We hire out automated welding cells by the month, and the machines come back hard used. We need a six-axis welding robot arm with a hollow wrist, delivered on its own floor pedestal with a laser welding head fitted.

1. We will take 3,000 a year.
2. Carry 12 kg, centred up to 60 mm ahead of the tool face or 60 mm to its side. Reach is 1,440 mm from the base's turning axis to the wrist centre.
3. The base turns 300° in all, the forearm rolls ±180°, and the tool makes two full turns. The three main joints reach 200°/s, the wrist joints 400°/s.
4. Return to a point within 0.1 mm at the laser nozzle. The head weighs 2.4 kg, has four M5 threads on 22 x 28 mm, and its nozzle ends about 250 mm past them.
5. A 40 mm hose bundle must pass through forearm and wrist.
6. Arm foot: four 18 mm holes on a 260 mm square, two 16 mm dowels 132 mm ahead and 100 mm to each side. Tool face: 62 h6 spigot, eight M4 on a 56 mm circle, one 4 mm dowel.
7. The arm's foot stands 780 mm above the floor, level with our tables. The pedestal fits a 750 mm square. The whole unit weighs 340 kg at most.
8. It runs from our cabinets by one lead: 200 V servo outputs, 24 V brakes, 1.5 kW on average. Users need 24 V and 6 bar air behind the shoulder.
9. Protection is IP54, and IP67 at the wrist.
10. A loaded arm driven into its end of travel at full speed may spoil small parts only. Those parts, and the cables, are changed with the arm still on its pedestal.
11. It keeps its joint positions through six months unplugged.

The maker should be a general machine builder with machining, fabrication, plastics, gear and finishing shops, and suppliers for castings, forgings, pressings, extrusions and catalogue drives.

**Design reasoning**

**What full stretch asks of the shoulder**

The hardest static case is the arm straight out with 12 kg on it. I put the shoulder axis 155 mm ahead of the base axis, because reach built into the turret is not carried by the shoulder drive. The lower arm is 614 mm. The forearm is 640 mm long and sits 200 mm above the elbow, so elbow to wrist is √(640² + 200²) = 671 mm. The sum is 1,440 mm.

The load then hangs 1.445 m from the shoulder: 12 × 9.81 × 1.445 = 170 N m. I estimate the moving links at 56 kg with their centre 0.72 m out, which adds 400 N m. The shoulder must hold about 570 N m. A 5.73 N m motor through 130:1 at 80 % gives 595 N m. That is a thin margin, and it decides the material. A lower arm in iron with the same walls would weigh some 36 kg instead of 13.5 kg and add about 65 N m, which is more than the drive's rated torque can hold. So the links beyond the shoulder are cast in A356. Base and turret load no lifting joint, and they are grey iron.

I consider a parallel link that moves the elbow drive down to the shoulder. It takes about 10 kg off the elbow and saves about 60 N m. It also adds a rod and two joints, and it limits how far the arm folds. A plain serial arm with a motor at each main joint wins.

The elbow must hold about 205 N m: 98 for the load, 0.83 m out, and some 105 for the links. A 2.9 N m motor through 104:1 gives 240 N m. The same motor and ratio turn the base, where only acceleration counts. All three main reducers are bought cycloidal units whose own bearings carry the links, so the lower arm can hang on one side of a single cheek. The elbow brings the forearm back into the middle plane. Six M10 screws join the elbow to its reducer: 6 × 45 kN × 0.15 × 0.036 m = 1,450 N m. A 4 mm steel plate spreads their heads over the aluminium.

**Keeping the bore open**

The hose passage rules out motors on the forearm's axis. Axis 4 therefore has its 200 W motor and 50:1 strain-wave unit 122 mm to one side, driving a hollow shaft through 85 and 110 teeth. That mesh needs 0.1 mm of backlash. At the wheel's 69 mm pitch radius this is 1.45 mrad, and with the wrist bent the nozzle is about 380 mm off the axis, so it would wander by 0.55 mm. A spring-wound scissor gear beside the pinion takes up the play. It holds to 22 N m at the joint, and the load asks for about 20. That is too close for an estimate: the wrist's own weight has to be worked out before the spring is settled.

A wrist motor set directly on axis 5 would stand out some 200 mm from the arm's centre line. I lay both 150 W motors across the root of the fork instead and run a belt down each prong, so the covers end 106 mm out on the wider side. Axis 5 has an 80:1 strain-wave unit: 27 N m against 20 needed.

Axis 6 has to turn the corner into a hollow output. An ordinary bevel pair has crossing axes, so a pinion shaft with a bearing at each end would run into the bore. A hypoid set with 32 mm offset lets the 8 mm pinion shank pass below the 55 mm output shaft with 0.5 mm between them. Three spur gears bring the drive there. The total ratio is 36 × 27/20 = 48.6, which gives 12 N m against 7 for a load 60 mm off centre. A shim sets the mesh to 1 arcmin, which is 0.04 mm at a beam 139 mm off the axis. The spur gears' play, divided by 36, adds about 0.02 mm.

**Running into the ends**

At 230°/s the loaded arm has about 59 kg m² about the shoulder: ½ × 59 × 4.0² = 470 J. Two urethane buffers on the lower arm meet flat faces on the turret. For that energy alone I estimate a 45 kN peak at half their height. The elbow has a smaller pair.

The base turns too far for a fixed block of useful width, so a steel dog under the turret meets a 28 mm pin in the drum. Peak drive torque presses it with 720 / 0.097 = 7.4 kN, which gives about 280 MPa at the root and 350 MPa at the foot of its slimmer top, if the dog bears at the tip. In a real crash the pin bends and absorbs the energy, by estimate 1,140 J within 17°. Its top is necked to 16 mm, so contact comes at 171° and the full ±170° stays free.

**Cables that turn with the joints**

The base motor fills its axis, so the harness rolls in a loop round the reducer, in a greased plastic guide. It then leaves the turret, bows past the shoulder, is gripped halfway up the lower arm and bows again to the elbow. Across axis 4 it is a loose coil of 4¼ turns round a plastic drum. There are three harnesses with plugs between them, so a worn section is changed alone. A hole in the turret floor gives a key access to the loop's lower clip.

**Pieces at 3,000 a year**

The links are closed, curved boxes with bearing seats. Sand casting with cores suits them at this number. Die casting could not draw a core out of the lower arm. The castings carry 3 mm of stock on most of their main faces. The two thin fork covers are open shells and are die cast. Shafts, holders and flanges are turned, flat covers are laser-cut or milled, and guide and drum are moulded in HDPE.

The pedestal is a 245 x 8 mm tube between plates, with four gussets. Stiffness sizes it. At the shoulder's 1,300 N m peak the tube alone tilts 0.11 mrad, or 0.16 mm at full reach. A 140 x 5 mm tube would give 1.4 mm. Its top is faced and drilled after welding, because the seams pull it.

**Building and opening it**

Order of assembly: pedestal, base with pin and guide, reducer 1, turret, shoulder, lower arm. Reducer 3 is screwed to the lower arm, and the elbow, built on the bench with axis 4 inside, goes onto it. The wrist is shimmed on the bench, set into the fork, and the fork is bolted to the axis 4 shaft. The wrist harness is laid before the guard tube goes in. Covers come last, then the head.

**Against the brief**

- Load and reach: 1,440 mm is met. Holding 12 kg there takes 96 % of the shoulder's rated torque on estimated masses, so it is to be tested.
- Travel: met for the bare arm, with 340°, ±200° and 910°. With the laser head on and the wrist bent, the head can strike the fork, so part of the tool's turn is lost and the controller must guard it. Do you need both full turns with the wrist bent?
- Speed: the ratios give 230°/s or more and 470°/s or more. The shoulder motor then turns at 4,980 of its 5,000 rpm, well above its rated 3,000, so full speed with the full load is to be tested.
- Return within 0.1 mm: to be tested, once the scissor gear's spring is settled.
- Passage: met. The bore is 50 mm, and 44 mm at the head's bracket. How a full bundle stands the wrist's 150° bend is to be tested.
- Foot, tool face and head threads: met, with 18 mm holes on 260 mm and dowels at 132 and 100 mm, a 62 mm spigot with eight M4 on 56 mm, and four M5 on 22 x 28 mm.
- Height 780 mm and pedestal 640 mm square, of 750 allowed: met. Mass is 303 kg of 340: met by estimate.
- Supply: one lead, 24 V and air are met. The lead's 72 poles take all servo and brake outputs; the users' 24 V and air run from the base's connector plate to the turret, behind the shoulder. The 1.5 kW average is to be tested.
- IP54: missed in the turret, whose side pocket with its plain cable plugs is open to the well round motor 1. A wall with a sealed cable entry must part the two, and its room between the harness and the plugs has to be worked out. The pocket's cover is still to be given a liquid gasket. Elsewhere, and for IP67 at the wrist, to be tested.
- End stops: to be tested on the three main axes; the shoulder buffers' 470 J leaves out the motor's rotor, and the drive and the arm's weight still pushing: up to (1,300 + 570) N m × 0.17 rad = 320 J. The peak will pass 45 kN, and the elbow's pair leaves out the same, so the buffers and lugs of both joints must be sized anew before the test. Missed on axes 4 and 5, which have no stops and rely on the controller. An overrun of axis 4 would strain its cable coil. Axis 5 needs fixed stops, and axis 4, which passes a full turn, a trailing one; their room has to be worked out and may widen the fork. Axis 6 has no end to strike and stays with the controller, as is usual: none of the arm's cables turn with it, but an overrun would twist the hose bundle.
- Changes on the pedestal: met for buffers and cables, though some plugs get their housings only after threading. Missed for the base's stop pin: the turret has to come off and the base be unbolted to drive it out. The turret's floor needs a covered opening that lets a bent pin out, and the pin a fit that can be pulled from above; the floor's strength there has to be worked out.
- Stored positions: six encoders draw 0.6 mA, so two 2.4 Ah cells last 8,000 hours, or 11 months. Met by calculation.
- Volume: the processes suit 3,000 a year. Not costed.

The model that follows doesn't have the resized buffers, the stops of axes 4 and 5, the pocket's wall and gasket or the pin's opening yet. All four hold up its release, and so does the scissor gear's spring until it is settled.

design.py (build123d, millimetres) builds the pieces and their assembly, and ends with product, the parts list, where each made piece names the folder of its shop programs. Part 1 of 5:

FILE: design.py
"""Six-axis welding arm, 12 kg, 1440 mm reach, hollow wrist, on its pedestal with a laser welding head.

Every link has its own frame: x forward, y toward the lower arm's side, z up, with the lower arm upright and the upper arm level.
Screws are class 12.9 and set in threadlocker, which also seals them. Metal faces that close a grease room or a belt pocket get liquid gasket.
"""

import math
from bisect import bisect
from collections import namedtuple
from functools import cache
from itertools import accumulate

from build123d import *


# A machined feature is cut from one side, between two levels along that side's axis. Spots and corners lie in the other two axes.
Flat = namedtuple("Flat", "name side corners top floor")
Seat = namedtuple("Seat", "name side spot d top floor lead", defaults=[0])
Track = namedtuple("Track", "name side spot bore d top floor")
Holes = namedtuple("Holes", "name side spots d top depth kind", defaults=["drill"])
# Radial notches of a 90 degree cutter, half a step off +x, which sink from the top at one radius to the floor at the other
Notches = namedtuple("Notches", "name side count start end top floor")
# A turned piece: steps of (diameter, end) from z = 0, outside and inside.
Round = namedtuple("Round", "outer inner", defaults=[()])
Gear = namedtuple("Gear", "module teeth start end backlash")
Reducer = namedtuple("Reducer", "flange_d body_d carrier_d length case_screw case_spots carrier_screw carrier_spots screw_plate", defaults=[0])
Servo = namedtuple("Servo", "frame length spigot_d screw_r shaft")
Buffer = namedtuple("Buffer", "length width height y")
# A stop's face: its middle from the joint's axis, the angle that it looks to, and the turn that brings it to its buffer
Stop = namedtuple("Stop", "spot facing turn")


def polar(radius, angles, centre=(0, 0)):
    """Spots on a circle: at these angles, or so many evenly spaced."""
    angles = [360 * k / angles for k in range(angles)] if isinstance(angles, int) else angles
    return tuple((centre[0] + radius * math.cos(math.radians(a)), centre[1] + radius * math.sin(math.radians(a))) for a in angles)


def grid(du, dv, centre=(0, 0)):
    return tuple((centre[0] + i * du / 2, centre[1] + j * dv / 2) for i, j in ((1, 1), (-1, 1), (-1, -1), (1, -1)))


def oblong(u0, u1, v0, v1, radius=0):
    return [(u0, v0, radius), (u1, v0, radius), (u1, v1, radius), (u0, v1, radius)]


# ---------------------------------------------------------------- Axes
SHOULDER_AT = (155, 450)
LOWER_ARM = 614
ELBOW_RISE = 200
UPPER_ARM = 640
FLANGE_REACH = 100
POSE = {"swivel": 0, "shoulder": -27, "elbow": -49, "roll": 0, "bend": -73, "twist": 0}
TRAVEL = {"swivel": (-170, 170), "shoulder": (-90, 155), "elbow": (-85, 155), "roll": (-200, 200), "bend": (-150, 150), "twist": (-455, 455)}

# ---------------------------------------------------------------- Shop sizes
PITCH = {3: 0.5, 4: 0.7, 5: 0.8, 6: 1, 8: 1.25, 10: 1, 12: 1.75, 16: 2, 20: 1.5, 30: 1.5, 36: 1.5}  # M10 and M20 to M36 are the fine threads of plugs and glands
CLEAR = {3: 3.4, 4: 4.5, 5: 5.5, 6: 6.6, 8: 9, 10: 11, 16: 18}
COUNTERBORE = {3: 6, 4: 7.5, 5: 9.5, 6: 11, 8: 14}
HEAD_AND_KEY = {3: (5.5, 2.5), 4: (7, 3), 5: (8.5, 4), 6: (10, 5), 8: (13, 6), 10: (16, 8), 16: (24, 14)}
STOCK = 3
DRAFT = 1.5
LEAD_IN = 0.5
SLIP = 0.04
PRESS = 0.04
BEARING_FIT = 0.009
NIP = 0.2  # a clamp ring bears on its bearing alone and stays so far off the housing; 0.08 with the narrowest ring sold

# ---------------------------------------------------------------- Pedestal
PEDESTAL_H = 780
FOOT_SIDE, FOOT_T, ANCHORS = 640, 20, polar(280, 4) + grid(560, 560)
TOP_SIDE, TOP_T, TOP_STOCK = 316, 22, 25  # faced flat after welding
COLUMN_D, COLUMN_WALL = 245, 8
COLUMN_H = PEDESTAL_H - FOOT_T - TOP_T
GUSSET_T, GUSSET_TOP, GUSSET_FOOT = 15, 50, 168

# ---------------------------------------------------------------- Axes 1 to 3: z = 0 is the motor's flange, the reducer lies below
DRIVE_WALL = 46
CASE_FLANGE = (76, 92)
CASE_END, O_RING_DEPTH, INPUT_GEAR_END = 104, 99, 62
MOTOR_FRAME, MOTOR_PAD, MOTOR_SPIGOT, MOTOR_RECESS = 130, 134, 110, 16
MOTOR_SCREWS, ENCODER_SCREWS = polar(72.5, (45, 135, 225, 315)), polar(45, (45, 135, 225, 315))
SHORT_STATOR, LONG_STATOR, BRAKE_LENGTH, ENCODER_LENGTH = 80, 128, 62, 33
POWER_SOCKET, ENCODER_SOCKET = (70, -28), (48, BRAKE_LENGTH + 14)  # radius, and height over the stator's end
MAIN_BEARINGS, MAIN_BEARING_W = (-62, -100), 8
CYCLOID_DISCS, RING_PINS = ((-91.9, -77.5), (-76.5, -62.1)), 40
PINION_SEAL = (30, 42, 7)
CARRIER_ANGLES = [a + b for a in (0, 120, 240) for b in (-12, 12)]
CARRIER_PITCH = {8: 1.25, 10: 1.5}
# End stops of axes 2 and 3: a cast lug backs two urethane buffers, which meet cast faces flat, along their way. The drives' peaks press them with 10 and 7 kN.
# A loaded arm at full speed (470 and 130 J) squeezes them by 52 and 42 % with 45 and 25 kN, under the yield of the lugs; the buffer is then changed.
SHOULDER_BUFFER, ELBOW_BUFFER, BUFFER_SCREWS, BUFFER_GRIP = Buffer(50, 28, 45, 66), Buffer(35, 35, 25, 62), ((-9, 0), (9, 0)), 3
SHOULDER_STOPS = Stop((40, -126), 24, 157), Stop((-69, -113), 145, -98)  # met at +157 and -98 degrees
ELBOW_STOPS = Stop(*polar(92, [234]), 144, -160), Stop(*polar(92, [264]), 354, 88)  # met at +160 and -88 degrees
HUB_ANGLES = [90 + way * a for way in (1, -1) for a in (48, 60, 72, 84, 112, 124, 152, 164)]
SWIVEL_REDUCER = Reducer(159, 135, 110, 65, 6, polar(73.5, range(15, 360, 30)), 10, polar(44, CARRIER_ANGLES))
SHOULDER_REDUCER = Reducer(183, 151, 126, 69, 8, polar(83.5, HUB_ANGLES), 10, polar(44, CARRIER_ANGLES) + polar(29.3, 3))
ELBOW_REDUCER = Reducer(133, 113, 92, 62, 5, polar(61.5, 12), 10, polar(36, [a + b for a in (0, 120, 240) for b in (-15, 15)]), 4)
SCREW_PLATE = (40, 100)  # spreads six times 45 kN over the elbow's aluminium; the joint then holds 1450 N m

BASE_SIDE, BASE_FOOT, BASE_BOLTS = 300, 22, grid(260, 260)
BASE_DOWELS, BASE_SMALL_DOWEL = ((132, 100), (132, -100)), ((-100, 132),)
DRUM_R, DRUM_H, DRUM_WALL, BASE_FLOOR = 149, 165, 10, 12
DRUM_SEAL, DRUM_GAP = (277, 286, 4), 1.5  # a face lip behind the rim shuts the gap under the turret
BOX_REAR, BOX_FRONT, BOX_HALF, BOX_NECK, BOX_H = -240, -162, 141, 104, 140
SWIVEL_MOTOR_Z = 190
SWIVEL_SEAT_Z = SWIVEL_MOTOR_Z - CASE_FLANGE[1]
# The turret's dog meets the neck of the stop pin at 171 degrees each way. The pin holds three times the drive's peak torque, then bends at its root.
# It takes up 1140 J within 17 degrees: a loaded arm at full reach and speed (810), the rotor (115) and the drive still pushing (215).
# The neck stays before the dog up to 1870 J, and the dog bears 1.8 times the pin's 43 kN.
SWIVEL_STOP, SWIVEL_STOP_Z, STOP_PIN_D, STOP_PIN_SOCKET = (-97, 0), 62, 28, 52
STOP_PIN = Round([(STOP_PIN_D + PRESS, STOP_PIN_SOCKET + 62), (16, STOP_PIN_SOCKET + 81)])
SWIVEL_INLET = ("-X", -70, (38, 79))  # grease comes by a hose from the connector plate
BASE_EARTH_AT, BASE_DRAIN = ("-X", -138, (0, 50)), ((-205, 105),)
LOOP_R, BASE_CLIP_ANGLE, BASE_CLIP_Z, TURRET_CLIP_ANGLE = 122, 235, 17, 180  # the cable loop round reducer 1
# The loop rolls in a greased plastic guide: a trough for its lower leg, a wall for its bend, and over the connector box a shelf for its upper leg
GUIDE_Z, GUIDE_TOP, GUIDE_R, GUIDE_WALL, GUIDE_DRAFT = 15, 160, 136.5, 2.5, 1
GUIDE_BORE, GUIDE_KERB, GUIDE_SHELF, GUIDE_WINDOW = 184, (110, 55), (113, 135), (98, 248)  # kerb and shelf: radius and top; window: angles
GUIDE_SCREWS = polar(100, (270, 350, 70))
BIG_CLIP, TRAY_CLIP_SIZE, POCKET_CLIP_SIZE, SMALL_CLIP, MOTOR_CLIP_SIZE = (18, 20, 6), (11, 18, 6), (13, 18, 6), (9, 13, 4), (8, 13, 4)  # bundle, tab length, screw
PLATE_T = 4
PLATE_OUTLINE, BOX_MOUTH = oblong(3 - BOX_HALF, BOX_HALF - 3, 1.5, BOX_H - 2.5, 4), oblong(18 - BOX_HALF, BOX_HALF - 18, BASE_FLOOR, BOX_H - 11, 4)
GASKET_T, GASKET_SEAT = 1, BOX_REAR + 0.8  # squeezed by a fifth
PLATE_SCREWS = tuple((y, z) for y in (-131, 131) for z in (14, 70, 126))
PLUG_AT = (-72, 70)
PLUG_WINDOW, PLUG_SCREWS = (35, 86), grid(32, 103, PLUG_AT)  # panel cut-out of a size 16B heavy-duty housing
INLETS, USER_SOCKETS = ((0, 108), (108, 84)), ((0, 50), (76, 38))
INLET_THREAD, USER_SOCKET_D = 12, 24
EARTH_AT = (-30, 28)
BOARD_AT, BOARD_SIZE, BOARD_HOLES, BOARD_STANDOFF = (54, 96), (76, 50), grid(68, 42), 8
CELL_ROWS, CELL_PEGS = (15, -3), ((-23.25, 6), (23.25, -6))  # two AA holders
HATCH_AT, HATCH_Z, HATCH_SIZE, HATCH_T = (-206, -45), BOX_H - 2, (48, 130), 5
HATCH_SEAT, HATCH_OPENING = HATCH_Z - 0.8 * GASKET_T, (32, 92)
INSERT_DEPTH, PLUG_LENGTH, BOARD_T = 12, 144, 1.6
HATCH_HOLES = ((0, -56), (0, 56))

# ---------------------------------------------------------------- Turret
TURRET_Z, TURRET_FLOOR, TRAY_TOP, TRAY_WALL = 165, 178, 260, 12
SHOULDER_MOTOR_Y = 22
SHOULDER_OUTLET = ("+Z", 543, (SHOULDER_AT[0], 57))  # for old grease
CHEEK_R, CHEEK_REAR, CHEEK_PARTING = 92, 76, 46
SKIRT_ROWS = [(165, -150, 151, -150, 146, 2, 0), (200, -146, 155, -149, 138, 2, 5), (262, -120, 183, -150, 122, 2.1, 25), (320, -70, 210, -145, 84, 2.2, 38), (392, -10, 232, -134, 64, 2.3, 44)]
SKIRT_RIM = [(SHOULDER_MOTOR_Y, 420, 0), (SHOULDER_MOTOR_Y, 358, 28), (-105, 318, 80), (-165, TRAY_TOP + STOCK, 0), (-165, 420, 0)]
WELL_RIM = [(-220, TRAY_TOP + STOCK, 0), (5, TRAY_TOP + STOCK, 70), (CHEEK_REAR + 2, 312, 60), (CHEEK_REAR + 2, 420, 0), (-220, 420, 0)]
TRAY_RIM = [(30, 134, 14), (-146, 134, 20), (-194, 10, 200), (-192, -120, 60), (-158, -162, 30), (-20, -162, 20), (30, -120, 20)]
TRAY_FOOT = [(30, 130, 14), (-128, 130, 20), (-172, 10, 200), (-164, -100, 60), (-135, -152, 30), (-22, -156, 20), (30, -116, 20)]
POCKET_Y = 144
POCKET_OUTLINE = [(-148, 258, 3), (-148, 240, 6), (-56, 176, 10), (66, 176, 6), (66, 274, 12), (10, 302, 16), (-34, 258, 8)]
POCKET_SCREWS = ((-136, 247), (-53, 183), (58, 183), (58, 270), (10, 291), (-42, 251.5))
TRAY_COVER_OUTLINE = [(-36, 134, 3), (-146, 134, 20), (-194, 10, 200), (-192, -120, 60), (-158, -162, 30), (-36, -162, 3), (-36, -78, 10), (-84, -42, 40), (-84, 42, 40), (-36, 78, 10)]
TRAY_SCREWS = ((-148, 112), (-170, 55), (-187.5, -30), (-186, -100), (-140, -156), (-46, -156))
COVER_T = 2
TURRET_OUTLET = (64, 112, 240)
TRAY_CLIP, POCKET_CLIP_AT, POCKET_CLIP_Y = (-128, -40), (36, 222), 103.5
TRAY_PADS = grid(100, 36, (-88, 228))
LIFTING_LUGS = [(68, 100, 0), (128, 60, 0), (146, 172, 12), (106, 176, 12)], [(62, -100, 0), (124, -60, 0), (140, -162, 12), (100, -166, 12)]
MEDIA_AT, MEDIA_LENGTH, MEDIA_THREAD, MEDIA_RISE = (-116, -92), 78, 36, 34
MEDIA_SECTION = [(-24, 0, 1), (24, 0, 1), (24, 46, 6), (10, 60, 6), (-10, 60, 6), (-24, 46, 6)]
MEDIA_SCREWS = ((-16, -25), (16, 25))
TRAY_NIPPLE = (-126, 78)
TRAY_BOSS = ((-112, 196),)
CABLE_SLOT, SLOT_COLLAR = [(-137, -14, 8), (-94, -14, 8), (-94, 35, 10), (-66, 84, 10), (-92, 102, 10), (-122, 63, 30), (-135, 22, 30)], 7
SLOT_WAY_AT, SLOT_SEAL_Z, SLOT_SEAL_T, SLOT_SEAL_SQUEEZE = (-104, 62), 172, 8, 3.5
TRAY_DRAIN = ((-112, -126),)  # outside the drum
KEY_HOLE_D = 16  # over the screw of the base's clip, so that the loop is changed with the turret on
RIB_Z, TURRET_CLIP_Z = 145, 161
# The arm's moment passes from the cheek to the reducer's boss through a plinth in the well, a web under the floor and a gusset behind the pocket's wall
ROOT_REAR, POCKET_WALL = -54, (76, 84)
ROOT_PLINTH = [(ROOT_REAR, 40, 0), (ROOT_REAR, POCKET_WALL[1], 0), (54, POCKET_WALL[1], 0), (104, 40, 0), (104, 12, 6), (54, 12, 0)]
ROOT_WEB = [(ROOT_REAR, 20, 0), (ROOT_REAR, 98, 16), (50, 98, 40), (106, 20, 0)]
ROOT_GUSSET = [(ROOT_REAR, TURRET_FLOOR, 0), (ROOT_REAR, SWIVEL_MOTOR_Z + STOCK, 0), (-38, 245, 0), (-38, TURRET_FLOOR, 0)]
DOG_AT, DOG_SIZE, DOG_SOCKET, DOG_SCREW_Z = (92, 0), (36, 45, 15), 26, 177
SWIVEL_OUTLET, CROSS_DRILLING, STANDPIPE_H = ("+Z", 186, (-77, -15)), ("-X", -96, (-15, 155)), 60  # for old grease

# ---------------------------------------------------------------- Lower arm
ARM_PARTING, ARM_WALL = 124, 9
ARM_ROWS = [(z, x0, x1, y0, y1, 6, ARM_PARTING) for z, x0, x1, y0, y1 in (
    (0, -80, 80, 100, 143), (60, -87, 70, 92, 152), (117, -85, 44, 85, 159), (170, -80, 23, 82, 161), (225, -77, 14, 82, 161),
    (335, -79, 6, 82, 161), (420, -81, 12, 82, 160), (475, -74, 21, 82, 158), (550, -63, 44, 84, 148), (LOWER_ARM, -58, 58, 86, 132))]
HUB_R, HUB_FACE, HUB_SCREW_Y = 87, 147, 141
HUB_SEAT_Y = SHOULDER_MOTOR_Y + CASE_FLANGE[1]
ELBOW_MOTOR_Y = -10
HEAD_R, HEAD_FACE, HEAD_LUGS = 68, 138, polar(64, (68, 165), (0, LOWER_ARM))
HEAD_SEAT_Y = ELBOW_MOTOR_Y + CASE_FLANGE[1]
CORE_HOLES, CORE_HOLE_D = ((-32, 232), (-35, 410)), 48
ARM_TAPS = ((-62, 268), (-62, 284), (-62, 300), (-10, 284), (-10, 300), (-10, 316), (-24, 284), (-48, 284))
CLAMP_AT, CLAMP_Y, CLAMP_SIZE, CLAMP_H = (-37, 287), 161, (88, 100), 54
CLAMP_SCREWS, CLAMP_GRIP = grid(68, 50), 24
# Slit rubber bushes grip the 13 mm bundle in both glands and at both ends of the clamp; the two sleeves are tied on spigots
SLEEVE_D, SPIGOT_D, GLAND_BORE, GRIP_BORE, TIE_WIDTH = 43, 42, 28, 12.5, 4.8
BUSH_Y, BUSH_Z, BUSH_BLOCK, BUSH_LENGTH, BUSH_ROOM, BUSH_SQUEEZE = 12, 23.5, 20, 48, 49, 1.5
GLAND_INSERT, GLAND_SCREW, GLAND_SCREW_END, GLAND_LENGTH, SPIGOT_MOUTH = (-9, 5), 30, 11, 20, 40
ARM_EARTH_AT = ("+Y", CLAMP_Y, (CLAMP_AT[0] + 15, CLAMP_AT[1] + 6))  # under the clamp, between its bushes
HUB_TAPS = polar(46, (20, 200))
# Zero plates, a pair for each main axis: side, level, spot and turn
ZERO_PLATE, ZERO_PITCH = (26, 10, 2), 14
BASE_ZERO, SWIVEL_ZERO = ("-X", -214, (-126.5, 166), 90), ("+Z", 210, (-214, -89), 90)
TURRET_ZERO, SHOULDER_ZERO = ("-Y", 30, (124, 546), 0), ("-Y", 53.5, (-52, 150), 0)
ARM_ZERO, ELBOW_ZERO = ("-Y", 85, (-52, 476), 90), ("-Y", -5, (-8, -98), 0)

# ---------------------------------------------------------------- Elbow and axis 4
ROLL_AT = (0, ELBOW_RISE)
ELBOW_OUTLET = ("-X", -62, (24, 0))  # for old grease
WEB_ANGLE = 40
WEB_ROWS = [(s, w0, w1, y0, y1, 4, 0) for s, w0, w1, y0, y1 in (
    (0, -76, 76, -34, 9), (45, -86, 80, -38, 16), (90, -90, 48, -40, 27), (130, -90, 22, -42, 38), (180, -88, 22, -45, 45), (240, -83, 30, -46, 46), (280, -74, 30, -36, 36))]
BARREL_R, BARREL_REAR, BARREL_FRONT, BARREL_BORE = 80, 104, 264, 143
BULGE_OUTLINE = [(143, 116, 32), (262, 116, 52), (262, 274, 50), (143, 274, 32)]
BULGE_Y = 185
NOSE_AT, NOSE_ANGLE = (127, 136, 113), 37
ROUND_COVER_AT, ROUND_COVER_D, ROUND_COVER_Y = (124, 66), 68, -46
ROUND_COVER_SCREWS = polar(28, (90, 210, 330))
WEB_ROOM_TOP = 106  # the plugs of the wrist's harness lie behind the round cover
LEAD_OUTLET, LEAD_OUTLET_X, LEAD_THREAD, LEAD_GRIP = (76, 134), 143, 20, 10
MOTOR_CLIP_AT = ("+Z", 98, (44, -8))  # for the leads of motor 3
ROLL_WHEEL_TEETH, ROLL_PINION_TEETH, SCISSOR_TEETH = Gear(1.25, 110, 15, 32, 0.05), Gear(1.25, 85, 4, 16, 0.05), Gear(1.25, 85, 0, 5, 0.05)
ROLL_DRIVE_AT = (ROLL_WHEEL_TEETH.module * (ROLL_WHEEL_TEETH.teeth + ROLL_PINION_TEETH.teeth) / 2, ELBOW_RISE)
# The mesh has 0.1 of backlash for run-out, fits and warmth. A scissor gear on the pinion's hub takes it up: a C-spring between two dowels,
# wound by three teeth, presses it on the wheel's other flanks with 17 N m, which is the 22 N m that axis 4 is allowed.
SCISSOR_R, SCISSOR_WIRE, SCISSOR_WIND, SCISSOR_DOWEL, SCISSOR_SPREAD = 34, 7, 3, 6, 8
# Size 20 strain wave unit with output bearing: flange 93 x 10 with eight 5.5 holes on 82, pilots 72 h7 and 56 h7, output 28 before the flange with eight M6 on 32 and a 14 H7 bore
ROLL_REDUCER_X, ROLL_FLANGE_D, ROLL_FLANGE_T, ROLL_REDUCER_D, ROLL_REDUCER_LENGTH, ROLL_SPIGOT, ROLL_OUTPUT_BORE = 184, 93, 10, 72, 28, 56, 14
ADAPTER_T, ADAPTER_SCREWS, PINION_SCREWS = 12, polar(41, [22.5 + 45 * k for k in range(8)]), polar(16, 8)
ROLL_CORD, ADAPTER_RING = 1.5, 58  # O-rings on the unit's pilot and under its adapter shut the grease room
ROLL_GREASE = [("+Z", 270, (214, 110)), ("-Z", 120, (214, 110))]
NOSE_TAPS, NOSE_Y = ((116, 137), (146, 95)), 170
WEB_TAPS, WEB_PAD_Y = ((146, 34), (130, 26)), 42
PASSAGE = 50
PARTITION_X, ROLL_WHEEL_X, ROLL_SHAFT_X, ROLL_BEARING_X, FORK_ROOT = 200, 198, 244, 250, 283
ROLL_BEARING, ROLL_SEAL, PARTITION_SEAL = (90, 130, 16), (100, 110, 5), (90, 100, 5)
ROLL_CIRCLE = 36
FORK_SCREWS, WHEEL_SCREWS = polar(ROLL_CIRCLE, 6), polar(ROLL_CIRCLE, (90, 210, 270, 330))
WIRE_WAY, WIRE_WAY_D, ROLL_DOWEL = polar(ROLL_CIRCLE, [30]), 12.5, polar(ROLL_CIRCLE, [270])
# The wrist's harness crosses axis 4 as a loose coil, which opens and closes between radii of 50 and 65, guided by a drum and the barrel's bore
ROLL_CLIP_ANGLE, ROLL_CLIP_R, PILLAR_LENGTH, COIL_R, COIL_TURNS = -120, 64, 80, 56, 4.25
COIL_DRUM_D, COIL_DRUM_H, COIL_DRUM_WALL, COIL_DRUM_SCREWS = 86, 70, 1.8, polar(ROLL_CIRCLE - 1, (75, 195, 315))
PILLAR_ANGLE = ROLL_CLIP_ANGLE - 360 * COIL_TURNS
RETAINER_SCREWS, REAR_SCREWS = polar(72.5, [22.5 + 45 * k for k in range(8)]), polar(75.5, range(30, 360, 60))
GUARD_D = 55
GUARD_TUBE, REAR_SEAL = Round([(GUARD_D, 118)], [(PASSAGE, 118)]), (GUARD_D, 63, 5)
ROLL_SHAFT = Round([(90, 22), (100, 39), (58 - SLIP, 42)], [(PASSAGE, 42)])
ROLL_WHEEL = Round([(90, 15), (140, 32), (98, 52)], [(GUARD_D - 0.08, 10), (PASSAGE, 46 - NIP), (90 + SLIP, 52)])
SCISSOR_GEAR = Round([(108.75, 5)], [(50, 5)])
ROLL_PINION = Round([(ROLL_OUTPUT_BORE - SLIP / 2, 3), (50, 4), (108.75, 16), (50 - SLIP, 27)])
CIRCLIP_GROOVE, PINION_SCREW_SEAT = (47, 21, 23.15), 20  # DIN 471 for a 50 shaft
ROLL_RETAINER = Round([(2 * BARREL_R, 17.5)], [(130, 2), (118, 11.5), (110, 17.5)])
PARTITION_SEAT = BARREL_BORE - 0.5  # it grips over its own width only
PARTITION = Round([(PARTITION_SEAT + 0.08, 8)], [(100, 5), (94, 8)])
REAR_COVER = Round([(124, 4), (2 * BARREL_R, 14), (BARREL_BORE - 0.1, 17)], [(GUARD_D + 2, 9), (REAR_SEAL[1], 14), (132, 17)])
ROLL_SERVO, WRIST_SERVO = Servo(60, 94, 50, 35, 27), Servo(40, 116, 30, 23, 26)

# ---------------------------------------------------------------- Forked upper arm: side 1 drives axis 5, side -1 axis 6
PRONG_INNER = {1: 72, -1: -57}
PRONG_FACE = {1: 93, -1: -76}
SIDE_OUTLINE = {
    1: [(286, -24, 14), (380, -17, 300), (560, -15, 110), (630, -55, 50), (694, -50, 42), (694, 48, 50), (540, 72, 600), (400, 80, 300), (286, 80, 14)],
    -1: [(286, -24, 14), (380, -17, 300), (540, -15.2, 200), (660, -46, 20), (682, -22, 20), (682, 22, 20), (660, 48, 20), (540, 72, 600), (400, 80, 300), (286, 80, 14)]}
SIDE_SCREW_COUNT = {1: 11, -1: 10}
FORK_RIM, FORK_ARCH, FORK_THROAT = 9.5, 306, 408
SIDE_COVER_H, SIDE_COVER_WALL, SIDE_COVER_GRIP = 13, 3, 5
HOLDER_DEPTH, MOUNT_DEPTH, PULLEY_DEPTH = 28, 19, 8  # under the prong's face
# Twelve screws hold the circular spline of axis 5 with 93 N m by friction, and two dowels take 135 N m more; the other holder has every second screw
DOWEL_ANGLE = 15
HOLDER_SCREWS, SPLINE_DOWELS = polar(22.5, 12), polar(22.5, (DOWEL_ANGLE, DOWEL_ANGLE + 180))
DOWEL_SLOT = oblong(-2, 2, -2.5, 2.5, 2)  # the second dowel lies in a radial slot of the prong, shut in by the holder's flange
BELT_PITCH, BELT_WIDTH, PULLEY_TEETH, PULLEY_D = 3, 6, 30, 27.9  # HTD 3M
BELT_LENGTH = {1: 642, -1: 735}
WRIST_MOTOR_Z = 49.5
MOTOR_WINDOW = oblong(299, 402, WRIST_MOTOR_Z - 20.5, WRIST_MOTOR_Z + 20.5, 11)
BELT_SPAN = {side: (length - BELT_PITCH * PULLEY_TEETH) / 2 for side, length in BELT_LENGTH.items()}
WRIST_MOTOR_AT = {side: (UPPER_ARM - math.sqrt(span**2 - WRIST_MOTOR_Z**2), WRIST_MOTOR_Z) for side, span in BELT_SPAN.items()}
MOUNT_T, MOUNT_SLOTS = 3, ((-11, -36), (11, -36))
PULLEY = Round([(19, 6), (PULLEY_D, 14), (19, 15)], [(6.8, 15)])
PULLEY_FLANGE = (PULLEY.outer[0][0] - 2 * PRESS, 33, 1)
# A pulley's bore is broached to its shaft and the flat, which carries the torque; two set screws from behind press flat on flat
PULLEY_SHAFT, SHAFT_FLAT, SET_SCREW_Z, SET_SCREW_ANGLES = 8, 3.5, 2.5, (135, 225)
HOLDER_D, HOLDER_LENGTH = 35, 20
HOLDER = Round([(HOLDER_D, 16), (52, HOLDER_LENGTH)], [(26 - BEARING_FIT, 5), (23, 10), (21, 13), (28 - BEARING_FIT, HOLDER_LENGTH)])  # the spigot is h6, a push fit in the floating bearing of axis 5
HOLDER_SEAL = (17, 23, 3)  # keeps the grease from the belt
BEND_SHAFT = Round([(8 - BEARING_FIT, 11.5), (19.5, 13), (17 + BEARING_FIT, 26), (15 + BEARING_FIT, 33), (8, 44)], [(CLEAR[4], 44)])
BEND_HUB = (45, 51.5, 63.5)  # thread, bore and end of the wave generator's hub, which a screw through the shaft draws against the collar
TWIST_SHAFT = Round([(22, 8), (17 + BEARING_FIT, 21), (15 + BEARING_FIT, 28), (8, 43)])

# ---------------------------------------------------------------- Wrist
EAR_GAP, BEND_DRUM_R, BEND_DRUM_Y, BEND_REDUCER_D = 27, 46, 60, 64
BEND_REDUCER_SCREWS = polar(38.5, range(15, 360, 30))
WRIST_REAR, WRIST_FRONT, WRIST_COVER_T = 33, 79, 8
WRIST_HALF, WRIST_CHIN = 54, -62
WRIST_OUTLINE = [(WRIST_HALF, WRIST_HALF, 24), (-WRIST_HALF, WRIST_HALF, 24), (-WRIST_HALF, WRIST_CHIN, 14), (WRIST_HALF, WRIST_CHIN, 14)]
WRIST_COVER_SCREWS = tuple((hand * y, z) for y, z in ((40, 40), (35, -52), (12, -55)) for hand in (1, -1))
GEAR_FACE, GEAR_FLOOR, GEAR_COVER_T = -48, -39, 8
GEAR_CASE_OUTLINE = [(-49.5, -1, 34), (10, -60.5, 20), (WRIST_FRONT - 0.5, -60.5, 8), (WRIST_FRONT - 0.5, -26, 8), (-1, 49.5, 34)]
GEAR_COVER_SCREWS, GEAR_COVER_DOWELS = ((-20, 20), (22, 19), (71, -53), (40, -53), (8, -43), (-22, -20)), ((2, 29), (56, -54))
# Axis 6: three spur gears, then a lapped hypoid set that divides their play by 36. A shim behind the ring gear sets its mesh to 1 arcmin.
TWIST_PINION_TEETH, IDLER_TEETH, TRANSFER_TEETH = Gear(1, 20, 0, 8, 0.02), Gear(1, 41, 0, 7, 0.02), Gear(1, 27, 0, 6, 0.02)
HYPOID_TEETH, HYPOID_STARTS, HYPOID_OFFSET, HYPOID_PITCH_D, HYPOID_BAND = 72, 2, 32, 11, (71, 88)
IDLER_REACH = (TWIST_PINION_TEETH.teeth + IDLER_TEETH.teeth) / 2
HYPOID_REACH = IDLER_REACH + (IDLER_TEETH.teeth + TRANSFER_TEETH.teeth) / 2
TRAIN_ANGLE = -math.degrees(math.asin(HYPOID_OFFSET / HYPOID_REACH))
IDLER_AT, HYPOID_AT = polar(IDLER_REACH, [TRAIN_ANGLE])[0], polar(HYPOID_REACH, [TRAIN_ANGLE])[0]
THRUST_BEARING, THRUST_Y, TAIL_BEARING, TAIL_Y, TAIL_FLAT = (10, 22, 6), 41, (6, 13, 5), -40, 2.5
THRUST_END = THRUST_Y + 2 * THRUST_BEARING[2]
HYPOID_ENDS = (GEAR_FACE + 1 + NIP, THRUST_END - NIP)
THRUST_CAP_Y, THRUST_CAP_SCREWS = THRUST_END + 2 - NIP, polar(14.5, (30, 150, 270))
THRUST_CAP = Round([(THRUST_BEARING[1] - SLIP, 2), (36, 8)], [(18, 6), (0, 8)])
TRANSFER_GEAR = Round([(29, 6), (8.2, 7)], [(4.8, 7)])  # the bore is broached to the shaft and its flat
IDLER = Round([(43, 7)], [(13.5, 2), (16 - BEARING_FIT, 7)])
IDLER_PIN = Round([(8 + PRESS, 6), (10.5, 9), (8 + BEARING_FIT, 14)])
OUTPUT_SHAFT_X, RING_GEAR_X, SHIM_T, TWIST_BEARING_X = 38, (62, 67.5), 0.5, 72
TWIST_BEARING, TWIST_SEAL, WRIST_SEAL, BEND_BEARING, BEND_SEAL = (80, 96, 8), (85, 95, 5), (55, 63, 5), (35, 44, 5), (35, 42, 3)
RING_PILOT, RING_SCREWS = 56, polar(33, range(30, 360, 60))
OUTPUT_SHAFT = Round([(WRIST_SEAL[0], 23), (RING_PILOT - SLIP / 2, 30), (85, 34), (80, 42 - NIP)], [(PASSAGE, 39), (56, 42 - NIP)])
BEND_GREASE_Y = 46
WRIST_GREASE = [("+Z", 45, (0, BEND_GREASE_Y)), ("-Z", -45, (0, BEND_GREASE_Y)), ("+Z", 53.5, (65.5, 12)), ("-Z", -61.5, (56, -22))]
TOOL_FLANGE = Round([(56 - SLIP, 2), (85, 10), (100, 17), (62, 22)], [(PASSAGE, 22)])
TOOL_SCREWS, TOOL_DOWEL, FLANGE_SCREWS = polar(28, [22.5 + 45 * k for k in range(8)]), polar(28, [90]), polar(36, 6)

# ---------------------------------------------------------------- Laser head and bracket
BRACKET_X, BRACKET_T, BRACKET_HALF, UPRIGHT_Z, UPRIGHT_SPAN = 97, 10, 36, 109, (60, 164)  # with the wrist straight, the head turns clear of the fork
UPRIGHT_SCREWS = tuple((BRACKET_X + BRACKET_T / 2, y) for y in (-12, 12))
BRACE_Y, BRACE_FOOT, BRACE_TIP = 25, 66, 146
BRACE_OUTLINE = [(107, 38, 0), (113, 38, 0), (162, 92, 0), (162, UPRIGHT_Z, 0), (107, UPRIGHT_Z, 0)]
HEAD_SCREWS = grid(22, 28, (137, 0))
BEAM_Z, NOZZLE_TIP, CAMERA_AT = 139, 384, (62, 141)


# ================================================================ Features
def point(side, level, spot=(0, 0)):
    u, v = spot[:2]
    return Vector({"X": (level, u, v), "Y": (u, level, v), "Z": (u, v, level)}[side[-1]])


def way(side):
    return -1 if side[0] == "-" else 1


def on(side, level, spot=(0, 0), turn=0):
    """A place whose z points to that side."""
    return Plane(point(side, level, spot), point(side, 0, (1, 0)), point(side, way(side))).location * Rot(0, 0, turn)


def shifted(spots, by):
    return tuple((u + by[0], v + by[1]) for u, v in spots)


def swung(corners, angle, centre=(0, 0)):
    """Spots or corners, turned about the origin and then moved to the centre."""
    cos, sin = polar(1, [angle])[0]
    return [(centre[0] + u * cos - v * sin, centre[1] + u * sin + v * cos, *rest) for u, v, *rest in corners]


def neighbours(corners):
    """Each corner with its radius and the directions in which the outline comes and goes."""
    for before, here, after in zip([corners[-1], *corners], corners, [*corners[1:], corners[0]]):
        p = Vector(here[:2])
        yield p, here[2], (p - Vector(before[:2])).normalized(), (Vector(after[:2]) - p).normalized()


def inset(corners, distance):
    hand = math.copysign(1, sum(a[0] * b[1] - a[1] * b[0] for a, b in zip(corners, [*corners[1:], corners[0]])))
    moved = []
    for p, radius, come, go in neighbours(corners):
        q = p + Vector(0, 0, hand).cross(come + go) * distance / (1 + come.dot(go))
        moved.append((q.X, q.Y, radius and max(radius - math.copysign(1, hand * come.cross(go).Z) * distance, 2)))
    return moved


def corner_arcs(corners):
    """Start, middle and end of each rounded corner."""
    arcs = []
    for p, radius, come, go in neighbours(corners):
        half = math.acos(max(-1, min(1, come.dot(go)))) / 2
        leg = radius * math.tan(half)
        middle = p + (go - come).normalized() * radius * (1 / math.cos(half) - 1) if radius else p
        arcs.append([(q.X, q.Y) for q in (p - come * leg, middle, p + go * leg)])
    return arcs


def outline(corners, side="Z", level=0):
    """The sketch through corners (u, v, radius)."""
    arcs = [[point(side, level, spot) for spot in arc] for arc in corner_arcs(corners)]
    edges = []
    for arc, following in zip(arcs, [*arcs[1:], arcs[0]]):
        if (arc[0] - arc[2]).length > 1e-6:
            edges.append(Edge.make_three_point_arc(*arc))
        if (arc[2] - following[0]).length > 1e-6:
            edges.append(Edge.make_line(arc[2], following[0]))
    return Face(Wire(edges))


def pad(axis, corners, start, end, draft=0, edge=0, mode=Mode.ADD):
    """Extrudes an outline from one level to another, with draft and a rounded far edge."""
    along = point(axis, math.copysign(1, end - start))
    sketch = outline(corners, axis, start)
    if sketch.normal_at().dot(along) < 0:
        sketch = outline(corners[::-1], axis, start)
    with BuildPart() as feature:
        extrude(sketch, abs(end - start), taper=draft)
        if edge:
            fillet(feature.faces().sort_by(Axis((0, 0, 0), along))[-1].edges(), edge)
    add(feature.part, mode=mode)


def spun(corners, place=Location(), mode=Mode.ADD):
    """Revolves corners (r, z) or (r, z, radius) about the z of a place."""
    with BuildPart() as feature:
        revolve(outline([(*c, 0)[:3] for c in corners], "Y"), Axis.Z)
    add(place * feature.part, mode=mode)


def boss(axis, spots, d, start, end, draft=0, mode=Mode.ADD):
    """Round bosses, or bores, of diameter d at their start."""
    side, height = ("+" if end > start else "-") + axis[-1], abs(end - start)
    low = (Align.CENTER, Align.CENTER, Align.MIN)
    with BuildPart() as feature:
        if draft:
            Cone(d / 2, d / 2 - height * math.tan(math.radians(draft)), height, align=low)
        else:
            Cylinder(d / 2, height, align=low)
    add([on(side, start, spot, 17) * feature.part for spot in spots], mode=mode)


CENTRE = ((0, 0),)


def ring(bore, d, start, end, mode=Mode.ADD):
    spun([(bore / 2, start), (d / 2, start), (d / 2, end), (bore / 2, end)], mode=mode)


def tap_drill(d):
    return round(d - PITCH[d], 1)


def hole_section(cut):
    """Half the section of a hole, downward from its mouth. A tapped hole is drilled 2.5 pitches deeper than its thread."""
    r, depth = cut.d / 2, cut.depth
    if cut.kind == "tap":
        core, drilled = tap_drill(cut.d) / 2, depth + 2.5 * PITCH[cut.d]
        return [(0, 0), (r, 0), (r, -depth), (core, -depth), (core, -drilled), (0, -drilled - core * math.tan(math.radians(20)))]
    return [(0, 0), (r, 0), (r, -depth), (0, -depth - r * math.tan(math.radians(20)) * (cut.kind != "counterbore"))]


def machine(cuts):
    """Cuts milled faces, bored seats and patterns of holes."""
    for cut in cuts:
        if isinstance(cut, Flat):
            pad(cut.side, cut.corners, cut.floor, cut.top, mode=Mode.SUBTRACT)
        elif isinstance(cut, Seat):
            r, depth = cut.d / 2, abs(cut.top - cut.floor)
            mouth = [(r + cut.lead, 0), (r, -cut.lead)] if cut.lead else [(r, 0)]
            spun([(0, 0), *mouth, (r, -depth), (0, -depth)], on(cut.side, cut.top, cut.spot, 11), Mode.SUBTRACT)
        elif isinstance(cut, Track):
            spun(oblong(cut.bore / 2, cut.d / 2, -abs(cut.top - cut.floor), 0), on(cut.side, cut.top, cut.spot, 11), Mode.SUBTRACT)
        elif isinstance(cut, Notches):
            depth, run = abs(cut.top - cut.floor), cut.end - cut.start
            half = run * math.tan(math.asin(depth / run))
            with BuildPart(mode=Mode.PRIVATE) as notch:
                loft([Vertex(cut.start, 0, 0), outline([(-half, 0, 0), (half, 0, 0), (0, -depth, 0)], "X", cut.end)], ruled=True)
            add([on(cut.side, cut.top, turn=360 * (k + 0.5) / cut.count) * notch.part for k in range(cut.count)], mode=Mode.SUBTRACT)
        else:
            tool = Solid.revolve(outline([(*c, 0) for c in hole_section(cut)], "Y"), 360, Axis.Z)
            add([on(cut.side, cut.top, spot, 11) * tool for spot in cut.spots], mode=Mode.SUBTRACT)


def slanted_holes(cut, places):
    """Cuts a pattern of holes, given from +Z, at each of these places."""
    for place in places:
        for spot in cut.spots:
            spun(hole_section(cut), place * on("+Z", cut.top, spot, 11), Mode.SUBTRACT)


def flatted_bore(d, flat, length):
    with BuildSketch(mode=Mode.PRIVATE) as bore:
        Circle(d / 2 + SLIP / 4)
        split(bisect_by=Plane.YZ.offset(flat + SLIP / 4), keep=Keep.BOTTOM)
    extrude(bore.sketch, length, mode=Mode.SUBTRACT)


def contour(steps, hand, sharp=()):
    """One side of a turned piece from z = 0, its outer corners chamfered. hand: 1 outside, -1 inside."""
    line, start = [], 0
    for k, (d, end) in enumerate(steps):
        for z, other, inward in ((start, k - 1, 1), (end, k + 1, -1)):
            rise = hand * (d - steps[other][0]) / 2 if 0 <= other < len(steps) else math.inf
            lead = LEAD_IN if d and rise >= 1 and end - start >= 2 and d not in sharp else 0
            line += [(d / 2 - hand * lead, z), (d / 2, z + inward * lead)][::inward] if lead else [(d / 2, z)]
        start = end
    return line


def turned(piece, sharp=()):
    inner = piece.inner or [(0, piece.outer[-1][1])]
    spun(contour(piece.outer, 1, sharp) + contour(inner, -1, sharp)[::-1])


def cut_teeth(gear):
    """Cuts involute gaps, 20 degrees, into a blank; a tooth stands on +x."""
    pitch_r, pressure = gear.module * gear.teeth / 2, math.radians(20)
    base_r, root_r, out_r = pitch_r * math.cos(pressure), pitch_r - 1.25 * gear.module, pitch_r + 1.25 * gear.module

    def flank(r, hand):
        roll = math.acos(min(base_r / r, 1))
        gap = math.pi / 2 / gear.teeth + gear.backlash / 2 / pitch_r + math.tan(roll) - roll - math.tan(pressure) + pressure
        return polar(r, [180 / gear.teeth + hand * math.degrees(gap)])[0]

    low_r = max(base_r, root_r)
    with BuildPart() as gap:
        with BuildSketch(Plane.XY.offset(gear.start), mode=Mode.PRIVATE) as sketch:
            with BuildLine():
                for hand in (1, -1):
                    Spline(*(flank(low_r + (out_r - low_r) * k / 6, hand) for k in range(7)))
                    if low_r > root_r:
                        Line(flank(root_r, hand), flank(low_r, hand))
                for r in (root_r, out_r):
                    Line(flank(r, 1), flank(r, -1))
            make_face()
        extrude(sketch.sketch, gear.end - gear.start, dir=(0, 0, 1))
    add([Rot(0, 0, 360 * k / gear.teeth) * gap.part for k in range(gear.teeth)], mode=Mode.SUBTRACT)


def tooth_chamfers(gear):
    """A notch along each gap, which chamfers both flanks where the teeth start."""
    pitch_r, slope = gear.module * gear.teeth / 2, math.radians(20 + 90 / gear.teeth)
    start, end = pitch_r - (math.pi * gear.module / 4 + gear.backlash / 2 + LEAD_IN) / math.tan(slope), pitch_r + 2 * gear.module
    return Notches("lead-in of the teeth", "-Z", gear.teeth, start, end, gear.start, gear.start + (end - start) * math.sin(slope))


def cross_section(x, y0, y1, z0, z1, power, mid, slope):
    """The outline across X at x: y0 to y1 wide at height mid, z0 to z1 high. power: 2 an ellipse, 6 nearly square. Both halves lean in by slope."""
    y, half, edges = (y0 + y1) / 2, (y1 - y0) / 2, []
    for high in (z1 - mid, z0 - mid):
        lean = min(slope * abs(high), 0.6 * half)
        turns = [k * math.pi / 400 for k in range(401)]
        rise = [abs(math.sin(t)) ** (2 / power) if 0 < k < 400 else 0 for k, t in enumerate(turns)]
        fine = [Vector(x, y + (half - lean * r) * math.copysign(abs(math.cos(t)) ** (2 / power), math.cos(t)), mid + high * r) for t, r in zip(turns, rise)]
        run = [0, *accumulate((b - a).length for a, b in zip(fine, fine[1:]))]
        spots = [(bisect(run, s := run[-1] * k / 12) - 1, s) for k in range(1, 12)]
        points = [fine[0], *(fine[i] + (fine[i + 1] - fine[i]) * ((s - run[i]) / (run[i + 1] - run[i])) for i, s in spots), fine[-1]]
        ways = [Vector(0, -lean, sign * high).normalized() * (run[-1] / 12) for sign in (1, -1)]
        edges.append(Edge.make_spline(points, ways, parameters=list(range(13)), scale=False))
    return Wire(edges)


def even(rows, count):
    """Rows at even steps, on curves that pass through the given ones and never overshoot them."""
    steps = [math.hypot(b[0] - a[0], max(abs(v - u) for u, v in zip(a[1:5], b[1:5]))) for a, b in zip(rows, rows[1:])]
    rates = [[(v - u) / h for u, v in zip(a, b)] for a, b, h in zip(rows, rows[1:], steps)]
    slopes = [rates[0], *([2 * p * q / (p + q) if p * q > 0 else 0 for p, q in zip(a, b)] for a, b in zip(rates, rates[1:])), rates[-1]]
    out = []
    for i in range(count):
        s, k = i * sum(steps) / (count - 1), 0
        while k < len(steps) - 1 and s > steps[k]:
            s, k = s - steps[k], k + 1
        t, h = s / steps[k], steps[k]
        out.append([(1 + 2 * t) * (1 - t) ** 2 * a + t * (1 - t) ** 2 * h * p + t * t * (3 - 2 * t) * b + t * t * (t - 1) * h * q
                    for a, b, p, q in zip(rows[k], rows[k + 1], slopes[k], slopes[k + 1])])
    return out


def sculpted(rows, plane, wall=0, draft=2.5):
    """A smooth loft along the plane's x through rows (x, y0, y1, z0, z1, power, mid); with a wall, the room inside it."""
    rows = [(r[0], r[1] + wall, r[2] - wall, r[3] + wall, r[4] - wall, *r[5:]) for r in rows]
    return Solid.make_loft([plane * cross_section(*r, math.tan(math.radians(draft))) for r in even(rows, 2 * len(rows))])


UPRIGHT = Plane((0, 0, 0), x_dir=(0, 0, 1), z_dir=(0, 1, 0))


def grease_way(side, level, spot, depth):
    """A spot face and thread for a DIN 908 M10 x 1 plug, and the drilling to the grease room."""
    return [Holes("plug face", side, [spot], 16, level + 12 * way(side), 12, "counterbore"),
            Holes("grease way", side, [spot], tap_drill(10), level, depth), Holes("plug thread", side, [spot], 10, level, 10, "tap")]


def flush_port(side, level, spot, d, depth):
    """A drilling, and the thread of a plug that lies sunk at that level."""
    top = level + 2 * way(side)
    return [Holes("grease way", side, [spot], tap_drill(d), top, depth + 2), Holes("plug thread", side, [spot], d, top, d + 4, "tap")]


def earth_screw(side, level, spot):
    return Holes("earth screw", side, [spot], 4, level, 12, "tap")


def zero_screws(spot, turn):
    return polar(ZERO_PITCH / 2, (turn, turn + 180), spot)


def zero_seat(side, level, spot, turn):
    length, width = ZERO_PLATE[0] + 8, ZERO_PLATE[1] + 3
    corners = [(*corner, 3.5) for corner in grid(*((width, length) if turn else (length, width)), spot)]
    return [Flat("zero plate seat", side, corners, level + 10 * way(side), level), Holes("zero plate screws", side, zero_screws(spot, turn), 3, level, 9, "tap")]


def at_face(stop, corners):
    """Corners that are measured out of a stop's face and along it, on the link that has the face."""
    return swung(corners, stop.facing, stop.spot)


def at_buffer(stop, corners):
    """The same on the link that carries the buffer."""
    return swung(at_face(stop, corners), stop.turn)


def buffer_places(stops, buffer):
    return [on("-Y", buffer.y, *at_buffer(stop, [(buffer.height, 0)]), stop.facing + stop.turn) * on("-X", 0) for stop in stops]


def buffer_seats(side, stops, buffer):
    half, reach = buffer.length / 2 + 14, way(side) * (buffer.width / 2 + 0.5)
    return [Flat("buffer seat", side, at_buffer(stop, oblong(-1, buffer.height, -half, half, 10.5)), buffer.y + 1.2 * reach, buffer.y - reach) for stop in stops]


BUFFER_TAPS = Holes("buffer screws", "+Z", BUFFER_SCREWS, 6, 0, 11, "tap")


def drive_wall_cuts(side, level, spot, reducer):
    """The wall between a main motor, whose flange lies at that level on that side, and its reducer's carrier."""
    back, recess = ("-" if way(side) > 0 else "+") + side[1], MOTOR_RECESS + reducer.screw_plate

    def under(depth):
        return level - way(side) * depth

    return [
        Seat("motor spigot", side, spot, MOTOR_SPIGOT + SLIP, level, under(recess), LEAD_IN),
        Flat("motor face", side, [(*corner, 33) for corner in grid(MOTOR_PAD + 6, MOTOR_PAD + 6, spot)], under(-24), level),
        Seat("seal seat", side, spot, PINION_SEAL[1], under(recess), under(recess + PINION_SEAL[2]), LEAD_IN),
        Seat("pinion way", side, spot, 36, under(recess + PINION_SEAL[2]), under(DRIVE_WALL + 1)),
        Holes("motor screws", side, shifted(MOTOR_SCREWS, spot), 8, level, 16, "tap"),
        Holes("carrier screws", side, shifted(reducer.carrier_spots, spot), CLEAR[reducer.carrier_screw], under(recess), DRIVE_WALL - recess + 1),
        Seat("case clearance", back, spot, reducer.body_d + 8, under(DRIVE_WALL + 14), under(DRIVE_WALL + 3)),
        Seat("carrier pilot", back, spot, reducer.carrier_d + SLIP, under(DRIVE_WALL + 3), under(DRIVE_WALL), LEAD_IN),
    ]


# ================================================================ Base
BASE_CLIP_SCREW = polar(LOOP_R - BIG_CLIP[1], [BASE_CLIP_ANGLE])
HATCH_SCREWS = shifted(HATCH_HOLES, HATCH_AT)

BASE_CUTS = [
    Flat("mounting face", "-Z", oblong(BOX_REAR - 45, 195, -195, 195, 32), -STOCK, 0),
    Holes("bolt holes", "-Z", BASE_BOLTS, CLEAR[16], 0, BASE_FOOT + 2),
    Holes("dowel holes", "-Z", BASE_DOWELS, 16, 0, BASE_FOOT + 6, "ream"),
    Holes("small dowel hole", "-Z", BASE_SMALL_DOWEL, 12, 0, BASE_FOOT + 6, "ream"),
    Holes("drift hole", "-Z", [SWIVEL_STOP], 8, 0, SWIVEL_STOP_Z - STOP_PIN_SOCKET),
    Holes("drain", "-Z", BASE_DRAIN, 6, 0, BASE_FLOOR + 2, "tap"),
    Flat("drum rim", "+Z", oblong(-160, 160, -160, 160, 150), DRUM_H + STOCK, DRUM_H),
    Seat("seal seat", "+Z", (0, 0), DRUM_SEAL[1], DRUM_H, DRUM_H - DRUM_SEAL[2], LEAD_IN),
    Holes("bolt faces", "+Z", BASE_BOLTS, 32, BASE_FOOT + 2, 4, "counterbore"),
    Seat("reducer face", "+Z", (0, 0), 170, SWIVEL_SEAT_Z + STOCK + 1, SWIVEL_SEAT_Z),
    Seat("reducer pilot", "+Z", (0, 0), SWIVEL_REDUCER.body_d + SLIP, SWIVEL_SEAT_Z, SWIVEL_MOTOR_Z - CASE_END - 1, 1),
    Holes("case screws", "+Z", SWIVEL_REDUCER.case_spots, 6, SWIVEL_SEAT_Z, 16, "tap"),
    Seat("stop face", "+Z", SWIVEL_STOP, 38, SWIVEL_SEAT_Z + STOCK + 1, SWIVEL_STOP_Z),
    Seat("stop socket", "+Z", SWIVEL_STOP, STOP_PIN_D, SWIVEL_STOP_Z, SWIVEL_STOP_Z - STOP_PIN_SOCKET, LEAD_IN),
    Holes("clip face", "+Z", BASE_CLIP_SCREW, 24, BASE_CLIP_Z + STOCK + 1, STOCK + 1, "counterbore"),
    Holes("clip screw", "+Z", BASE_CLIP_SCREW, 6, BASE_CLIP_Z, 10, "tap"),
    Holes("guide faces", "+Z", GUIDE_SCREWS, 24, GUIDE_Z + STOCK + 1, STOCK + 1, "counterbore"),
    Holes("guide screws", "+Z", GUIDE_SCREWS, 6, GUIDE_Z, 8, "tap"),
    Flat("hatch face", "+Z", oblong(HATCH_AT[0] - 26, HATCH_AT[0] + 26, HATCH_AT[1] - 67, HATCH_AT[1] + 67, 12), BOX_H + 1, HATCH_SEAT),
    Flat("hatch opening", "+Z", [(*corner, 12) for corner in grid(*HATCH_OPENING, HATCH_AT)], HATCH_SEAT, BOX_H - 14),
    Holes("hatch screws", "+Z", HATCH_SCREWS, 5, HATCH_SEAT, 12, "tap"),
    Flat("connector face", "-X", oblong(-185, 185, -40, 180, 32), GASKET_SEAT - 2 * STOCK, GASKET_SEAT),
    Holes("plate screws", "-X", PLATE_SCREWS, 5, GASKET_SEAT, 11, "tap"),
    *grease_way(*SWIVEL_INLET, 28),
    Holes("earth face", "-X", BASE_EARTH_AT[2:], 24, BASE_EARTH_AT[1] - STOCK - 1, STOCK + 1, "counterbore"),
    earth_screw(*BASE_EARTH_AT),
    *zero_seat(*BASE_ZERO),
]


@cache
def base_outside():
    rear = GASKET_SEAT - 2 * STOCK
    with BuildPart() as part:
        spun([(0, -STOCK), (220, -STOCK), (220, BASE_FOOT), (DRUM_R, BASE_FOOT, 12), (DRUM_R - 3, DRUM_H + STOCK), (0, DRUM_H + STOCK)], Rot(0, 0, 180))
        half = BASE_SIDE / 2 + 0.5
        pad("Z", oblong(-half, half, -half, half, 18), -STOCK, DRUM_H + 10, 1.2, mode=Mode.INTERSECT)
        box = [(-60, BOX_NECK, 0), (BOX_FRONT, BOX_NECK, 10), (BOX_FRONT, BOX_HALF, 12), (rear, BOX_HALF, 9)]
        pad("Z", box + [(x, -y, r) for x, y, r in box[::-1]], -STOCK, BOX_H, 1.2, 4)
        pad("Z", oblong(-218, -178, -137, -116, 4), BOX_H - 4, 180, 3, 2)  # zero mark
    return part.part


@cache
def base_room():
    """The ring for the cable loop, the connector box and the grease cavity"""
    inner = DRUM_R - DRUM_WALL
    top = SWIVEL_SEAT_Z + STOCK
    with BuildPart() as part:
        spun([(0, 72), (61, 72, 5), (62, top), (84, top), (86, BASE_FLOOR, 5), (inner + 1, BASE_FLOOR, 6), (inner - 2, DRUM_H + 30), (0, DRUM_H + 30)])
        box = [(-95, BOX_NECK - 10, 0), (BOX_FRONT - 11, BOX_NECK - 10, 14), (BOX_FRONT - 11, BOX_HALF - 18, 8), (BOX_REAR - 30, BOX_HALF - 18, 8)]
        for end in (BASE_FLOOR, BOX_H - 11):
            pad("Z", box + [(x, -y, r) for x, y, r in box[::-1]], BOX_H / 2, end, edge=4)
        pad("Z", oblong(-135, -72, -35, 35, 16), 0, SWIVEL_STOP_Z + STOCK, 1, mode=Mode.SUBTRACT)  # the stop's pillar
        pad("X", oblong(-8, 8, 0, BASE_EARTH_AT[2][1] + 8, 7), -110, BASE_EARTH_AT[1] - STOCK, 3, mode=Mode.SUBTRACT)
        boss("Z", BASE_CLIP_SCREW, 21, 0, BASE_CLIP_Z + STOCK, 3, Mode.SUBTRACT)
        boss("Z", GUIDE_SCREWS, 21, 0, GUIDE_Z + STOCK, 3, Mode.SUBTRACT)
    return part.part


@cache
def base_casting():
    with BuildPart() as part:
        add(base_outside())
        add(base_room(), mode=Mode.SUBTRACT)
        add(base_hollow(), mode=Mode.SUBTRACT)
    return part.part


def base_hollow():
    with BuildPart() as part:
        spun([(0, -STOCK - 1), (74, -STOCK - 1), (68, 60, 12), (0, 60)])
    return part.part


def make_base():
    with BuildPart() as part:
        add(base_casting())
        machine(BASE_CUTS)
    return part.part


GUIDE_SECTOR = [(0, 0, 0), *((*spot, 0) for spot in polar(300, (GUIDE_WINDOW[0], sum(GUIDE_WINDOW) / 2, GUIDE_WINDOW[1])))]


def guide_window(grown=0):
    """The sector in which the guide has no floor; its roof is the shelf, whose ends turn down."""
    with BuildPart() as part:
        pad("Z", inset(GUIDE_SECTOR, -grown), GUIDE_Z - 1, GUIDE_SHELF[1] - GUIDE_WALL + grown, 3, 18 + grown)
    return part.part


def guide_cup(wall=0):
    top_r = GUIDE_R - wall
    foot_r = top_r - (GUIDE_TOP - GUIDE_Z - wall) * math.tan(math.radians(GUIDE_DRAFT))
    return [(0, GUIDE_Z + wall), (foot_r, GUIDE_Z + wall, 6 - wall), (top_r, GUIDE_TOP), (0, GUIDE_TOP)]


def loop_guide_outside():
    with BuildPart() as part:
        spun(guide_cup())
        add(guide_window(), mode=Mode.SUBTRACT)
    return part.part


def make_loop_guide():
    (kerb_r, kerb_z), (shelf_r, shelf_z) = GUIDE_KERB, GUIDE_SHELF
    with BuildPart() as shelf:
        add(guide_window(GUIDE_WALL))
        spun([(shelf_r - 0.6, shelf_z - 20), (GUIDE_R, shelf_z - 20), (GUIDE_R, shelf_z + 1), (shelf_r, shelf_z + 1)], mode=Mode.INTERSECT)
        pad("Z", inset(GUIDE_SECTOR, 9), shelf_z - 20, shelf_z + 1, 3, mode=Mode.INTERSECT)
    with BuildPart() as room:
        spun(guide_cup(GUIDE_WALL))
        spun([(kerb_r - 3, GUIDE_Z), (kerb_r, GUIDE_Z), (kerb_r - 0.6, kerb_z, 0.8), (kerb_r - 2.4, kerb_z, 0.8)], mode=Mode.SUBTRACT)
        add(shelf.part, mode=Mode.SUBTRACT)
    with BuildPart() as part:
        add(loop_guide_outside())
        add(room.part, mode=Mode.SUBTRACT)
        for spots, d in ((CENTRE, GUIDE_BORE), (GUIDE_SCREWS, CLEAR[6])):
            boss("Z", spots, d, GUIDE_Z, GUIDE_Z + GUIDE_WALL, mode=Mode.SUBTRACT)
    return part.part


# ================================================================ Turret
TURRET_CLIP_SCREW = polar(LOOP_R - BIG_CLIP[1], [TURRET_CLIP_ANGLE])
TRAY_CLIP_Z = TURRET_FLOOR + 8
TURRET_DRILLINGS = flush_port(*CROSS_DRILLING, 10, 87)
TURRET_CUTS = [
    *drive_wall_cuts("+Z", SWIVEL_MOTOR_Z, (0, 0), SWIVEL_REDUCER),
    Track("seal track", "-Z", (0, 0), DRUM_SEAL[0] - 7, 2 * DRUM_R - 1, TURRET_Z - 1, DRUM_H + DRUM_GAP),
    Flat("dog slot", "-Z", [(*corner, 3.5) for corner in grid(DOG_SIZE[0] + 10, DOG_SIZE[2] + SLIP, DOG_AT)], RIB_Z - 1, RIB_Z + DOG_SOCKET),
    Holes("drain", "-Z", TRAY_DRAIN, 10, TURRET_Z, TURRET_FLOOR - TURRET_Z + 1),
    Holes("key hole", "-Z", BASE_CLIP_SCREW, KEY_HOLE_D, TURRET_Z, TURRET_FLOOR - TURRET_Z + 1),
    Holes("dog screw", "-Z", [DOG_AT], CLEAR[6], RIB_Z + DOG_SOCKET, DOG_SCREW_Z - RIB_Z - DOG_SOCKET + 1),
    Holes("dog screw face", "+Z", [DOG_AT], COUNTERBORE[6], TURRET_FLOOR + 1, TURRET_FLOOR + 1 - DOG_SCREW_Z, "counterbore"),
    Flat("clip face", "+Z", oblong(-125, -92, -8.5, 8.5, 5.5), TRAY_CLIP_Z + 1, TURRET_CLIP_Z),
    Holes("clip screw", "+Z", TURRET_CLIP_SCREW, 6, TURRET_CLIP_Z, TURRET_CLIP_Z - RIB_Z + 2, "tap"),
    *grease_way(*SWIVEL_OUTLET, 31),
    Flat("tray rim", "+Z", oblong(-225, -35, -190, 160, 11), TRAY_TOP + STOCK + 1, TRAY_TOP),
    Holes("tray screws", "+Z", TRAY_SCREWS, 5, TRAY_TOP, 10, "tap"),
    Holes("tray clip face", "+Z", [TRAY_CLIP], 24, TRAY_CLIP_Z + STOCK + 1, STOCK + 1, "counterbore"),
    Holes("tray clip screw", "+Z", [TRAY_CLIP], 6, TRAY_CLIP_Z, 12, "tap"),
    *zero_seat(*SWIVEL_ZERO),
    *drive_wall_cuts("-Y", SHOULDER_MOTOR_Y, SHOULDER_AT, SHOULDER_REDUCER),
    *grease_way(*SHOULDER_OUTLET, 77),
    *zero_seat(*TURRET_ZERO),
    *(Flat("accessory pad", "-Y", oblong(u - 18, u + 18, 184, 266, 11), -172, -167) for u, _ in TRAY_PADS[:2]),
    Holes("accessory screws", "-Y", TRAY_PADS, 6, -167, 10, "tap"),
    Flat("pocket face", "+Y", oblong(-175, 88, 150, 325, 26), POCKET_Y + STOCK + 1, POCKET_Y),
    Holes("pocket screws", "+Y", POCKET_SCREWS, 5, POCKET_Y, 10, "tap"),
    Holes("accessory boss", "+Y", TRAY_BOSS, 8, POCKET_Y, 12, "tap"),
    Holes("pocket clip face", "+Y", [POCKET_CLIP_AT], 24, POCKET_CLIP_Y + STOCK + 1, STOCK + 1, "counterbore"),
    Holes("pocket clip screw", "+Y", [POCKET_CLIP_AT], 6, POCKET_CLIP_Y, 12, "tap"),
    Seat("outlet face", "+X", TURRET_OUTLET[1:], 56, TURRET_OUTLET[0] + 6, TURRET_OUTLET[0]),
    Holes("outlet thread", "+X", [TURRET_OUTLET[1:]], 36, TURRET_OUTLET[0], 14, "tap"),
]
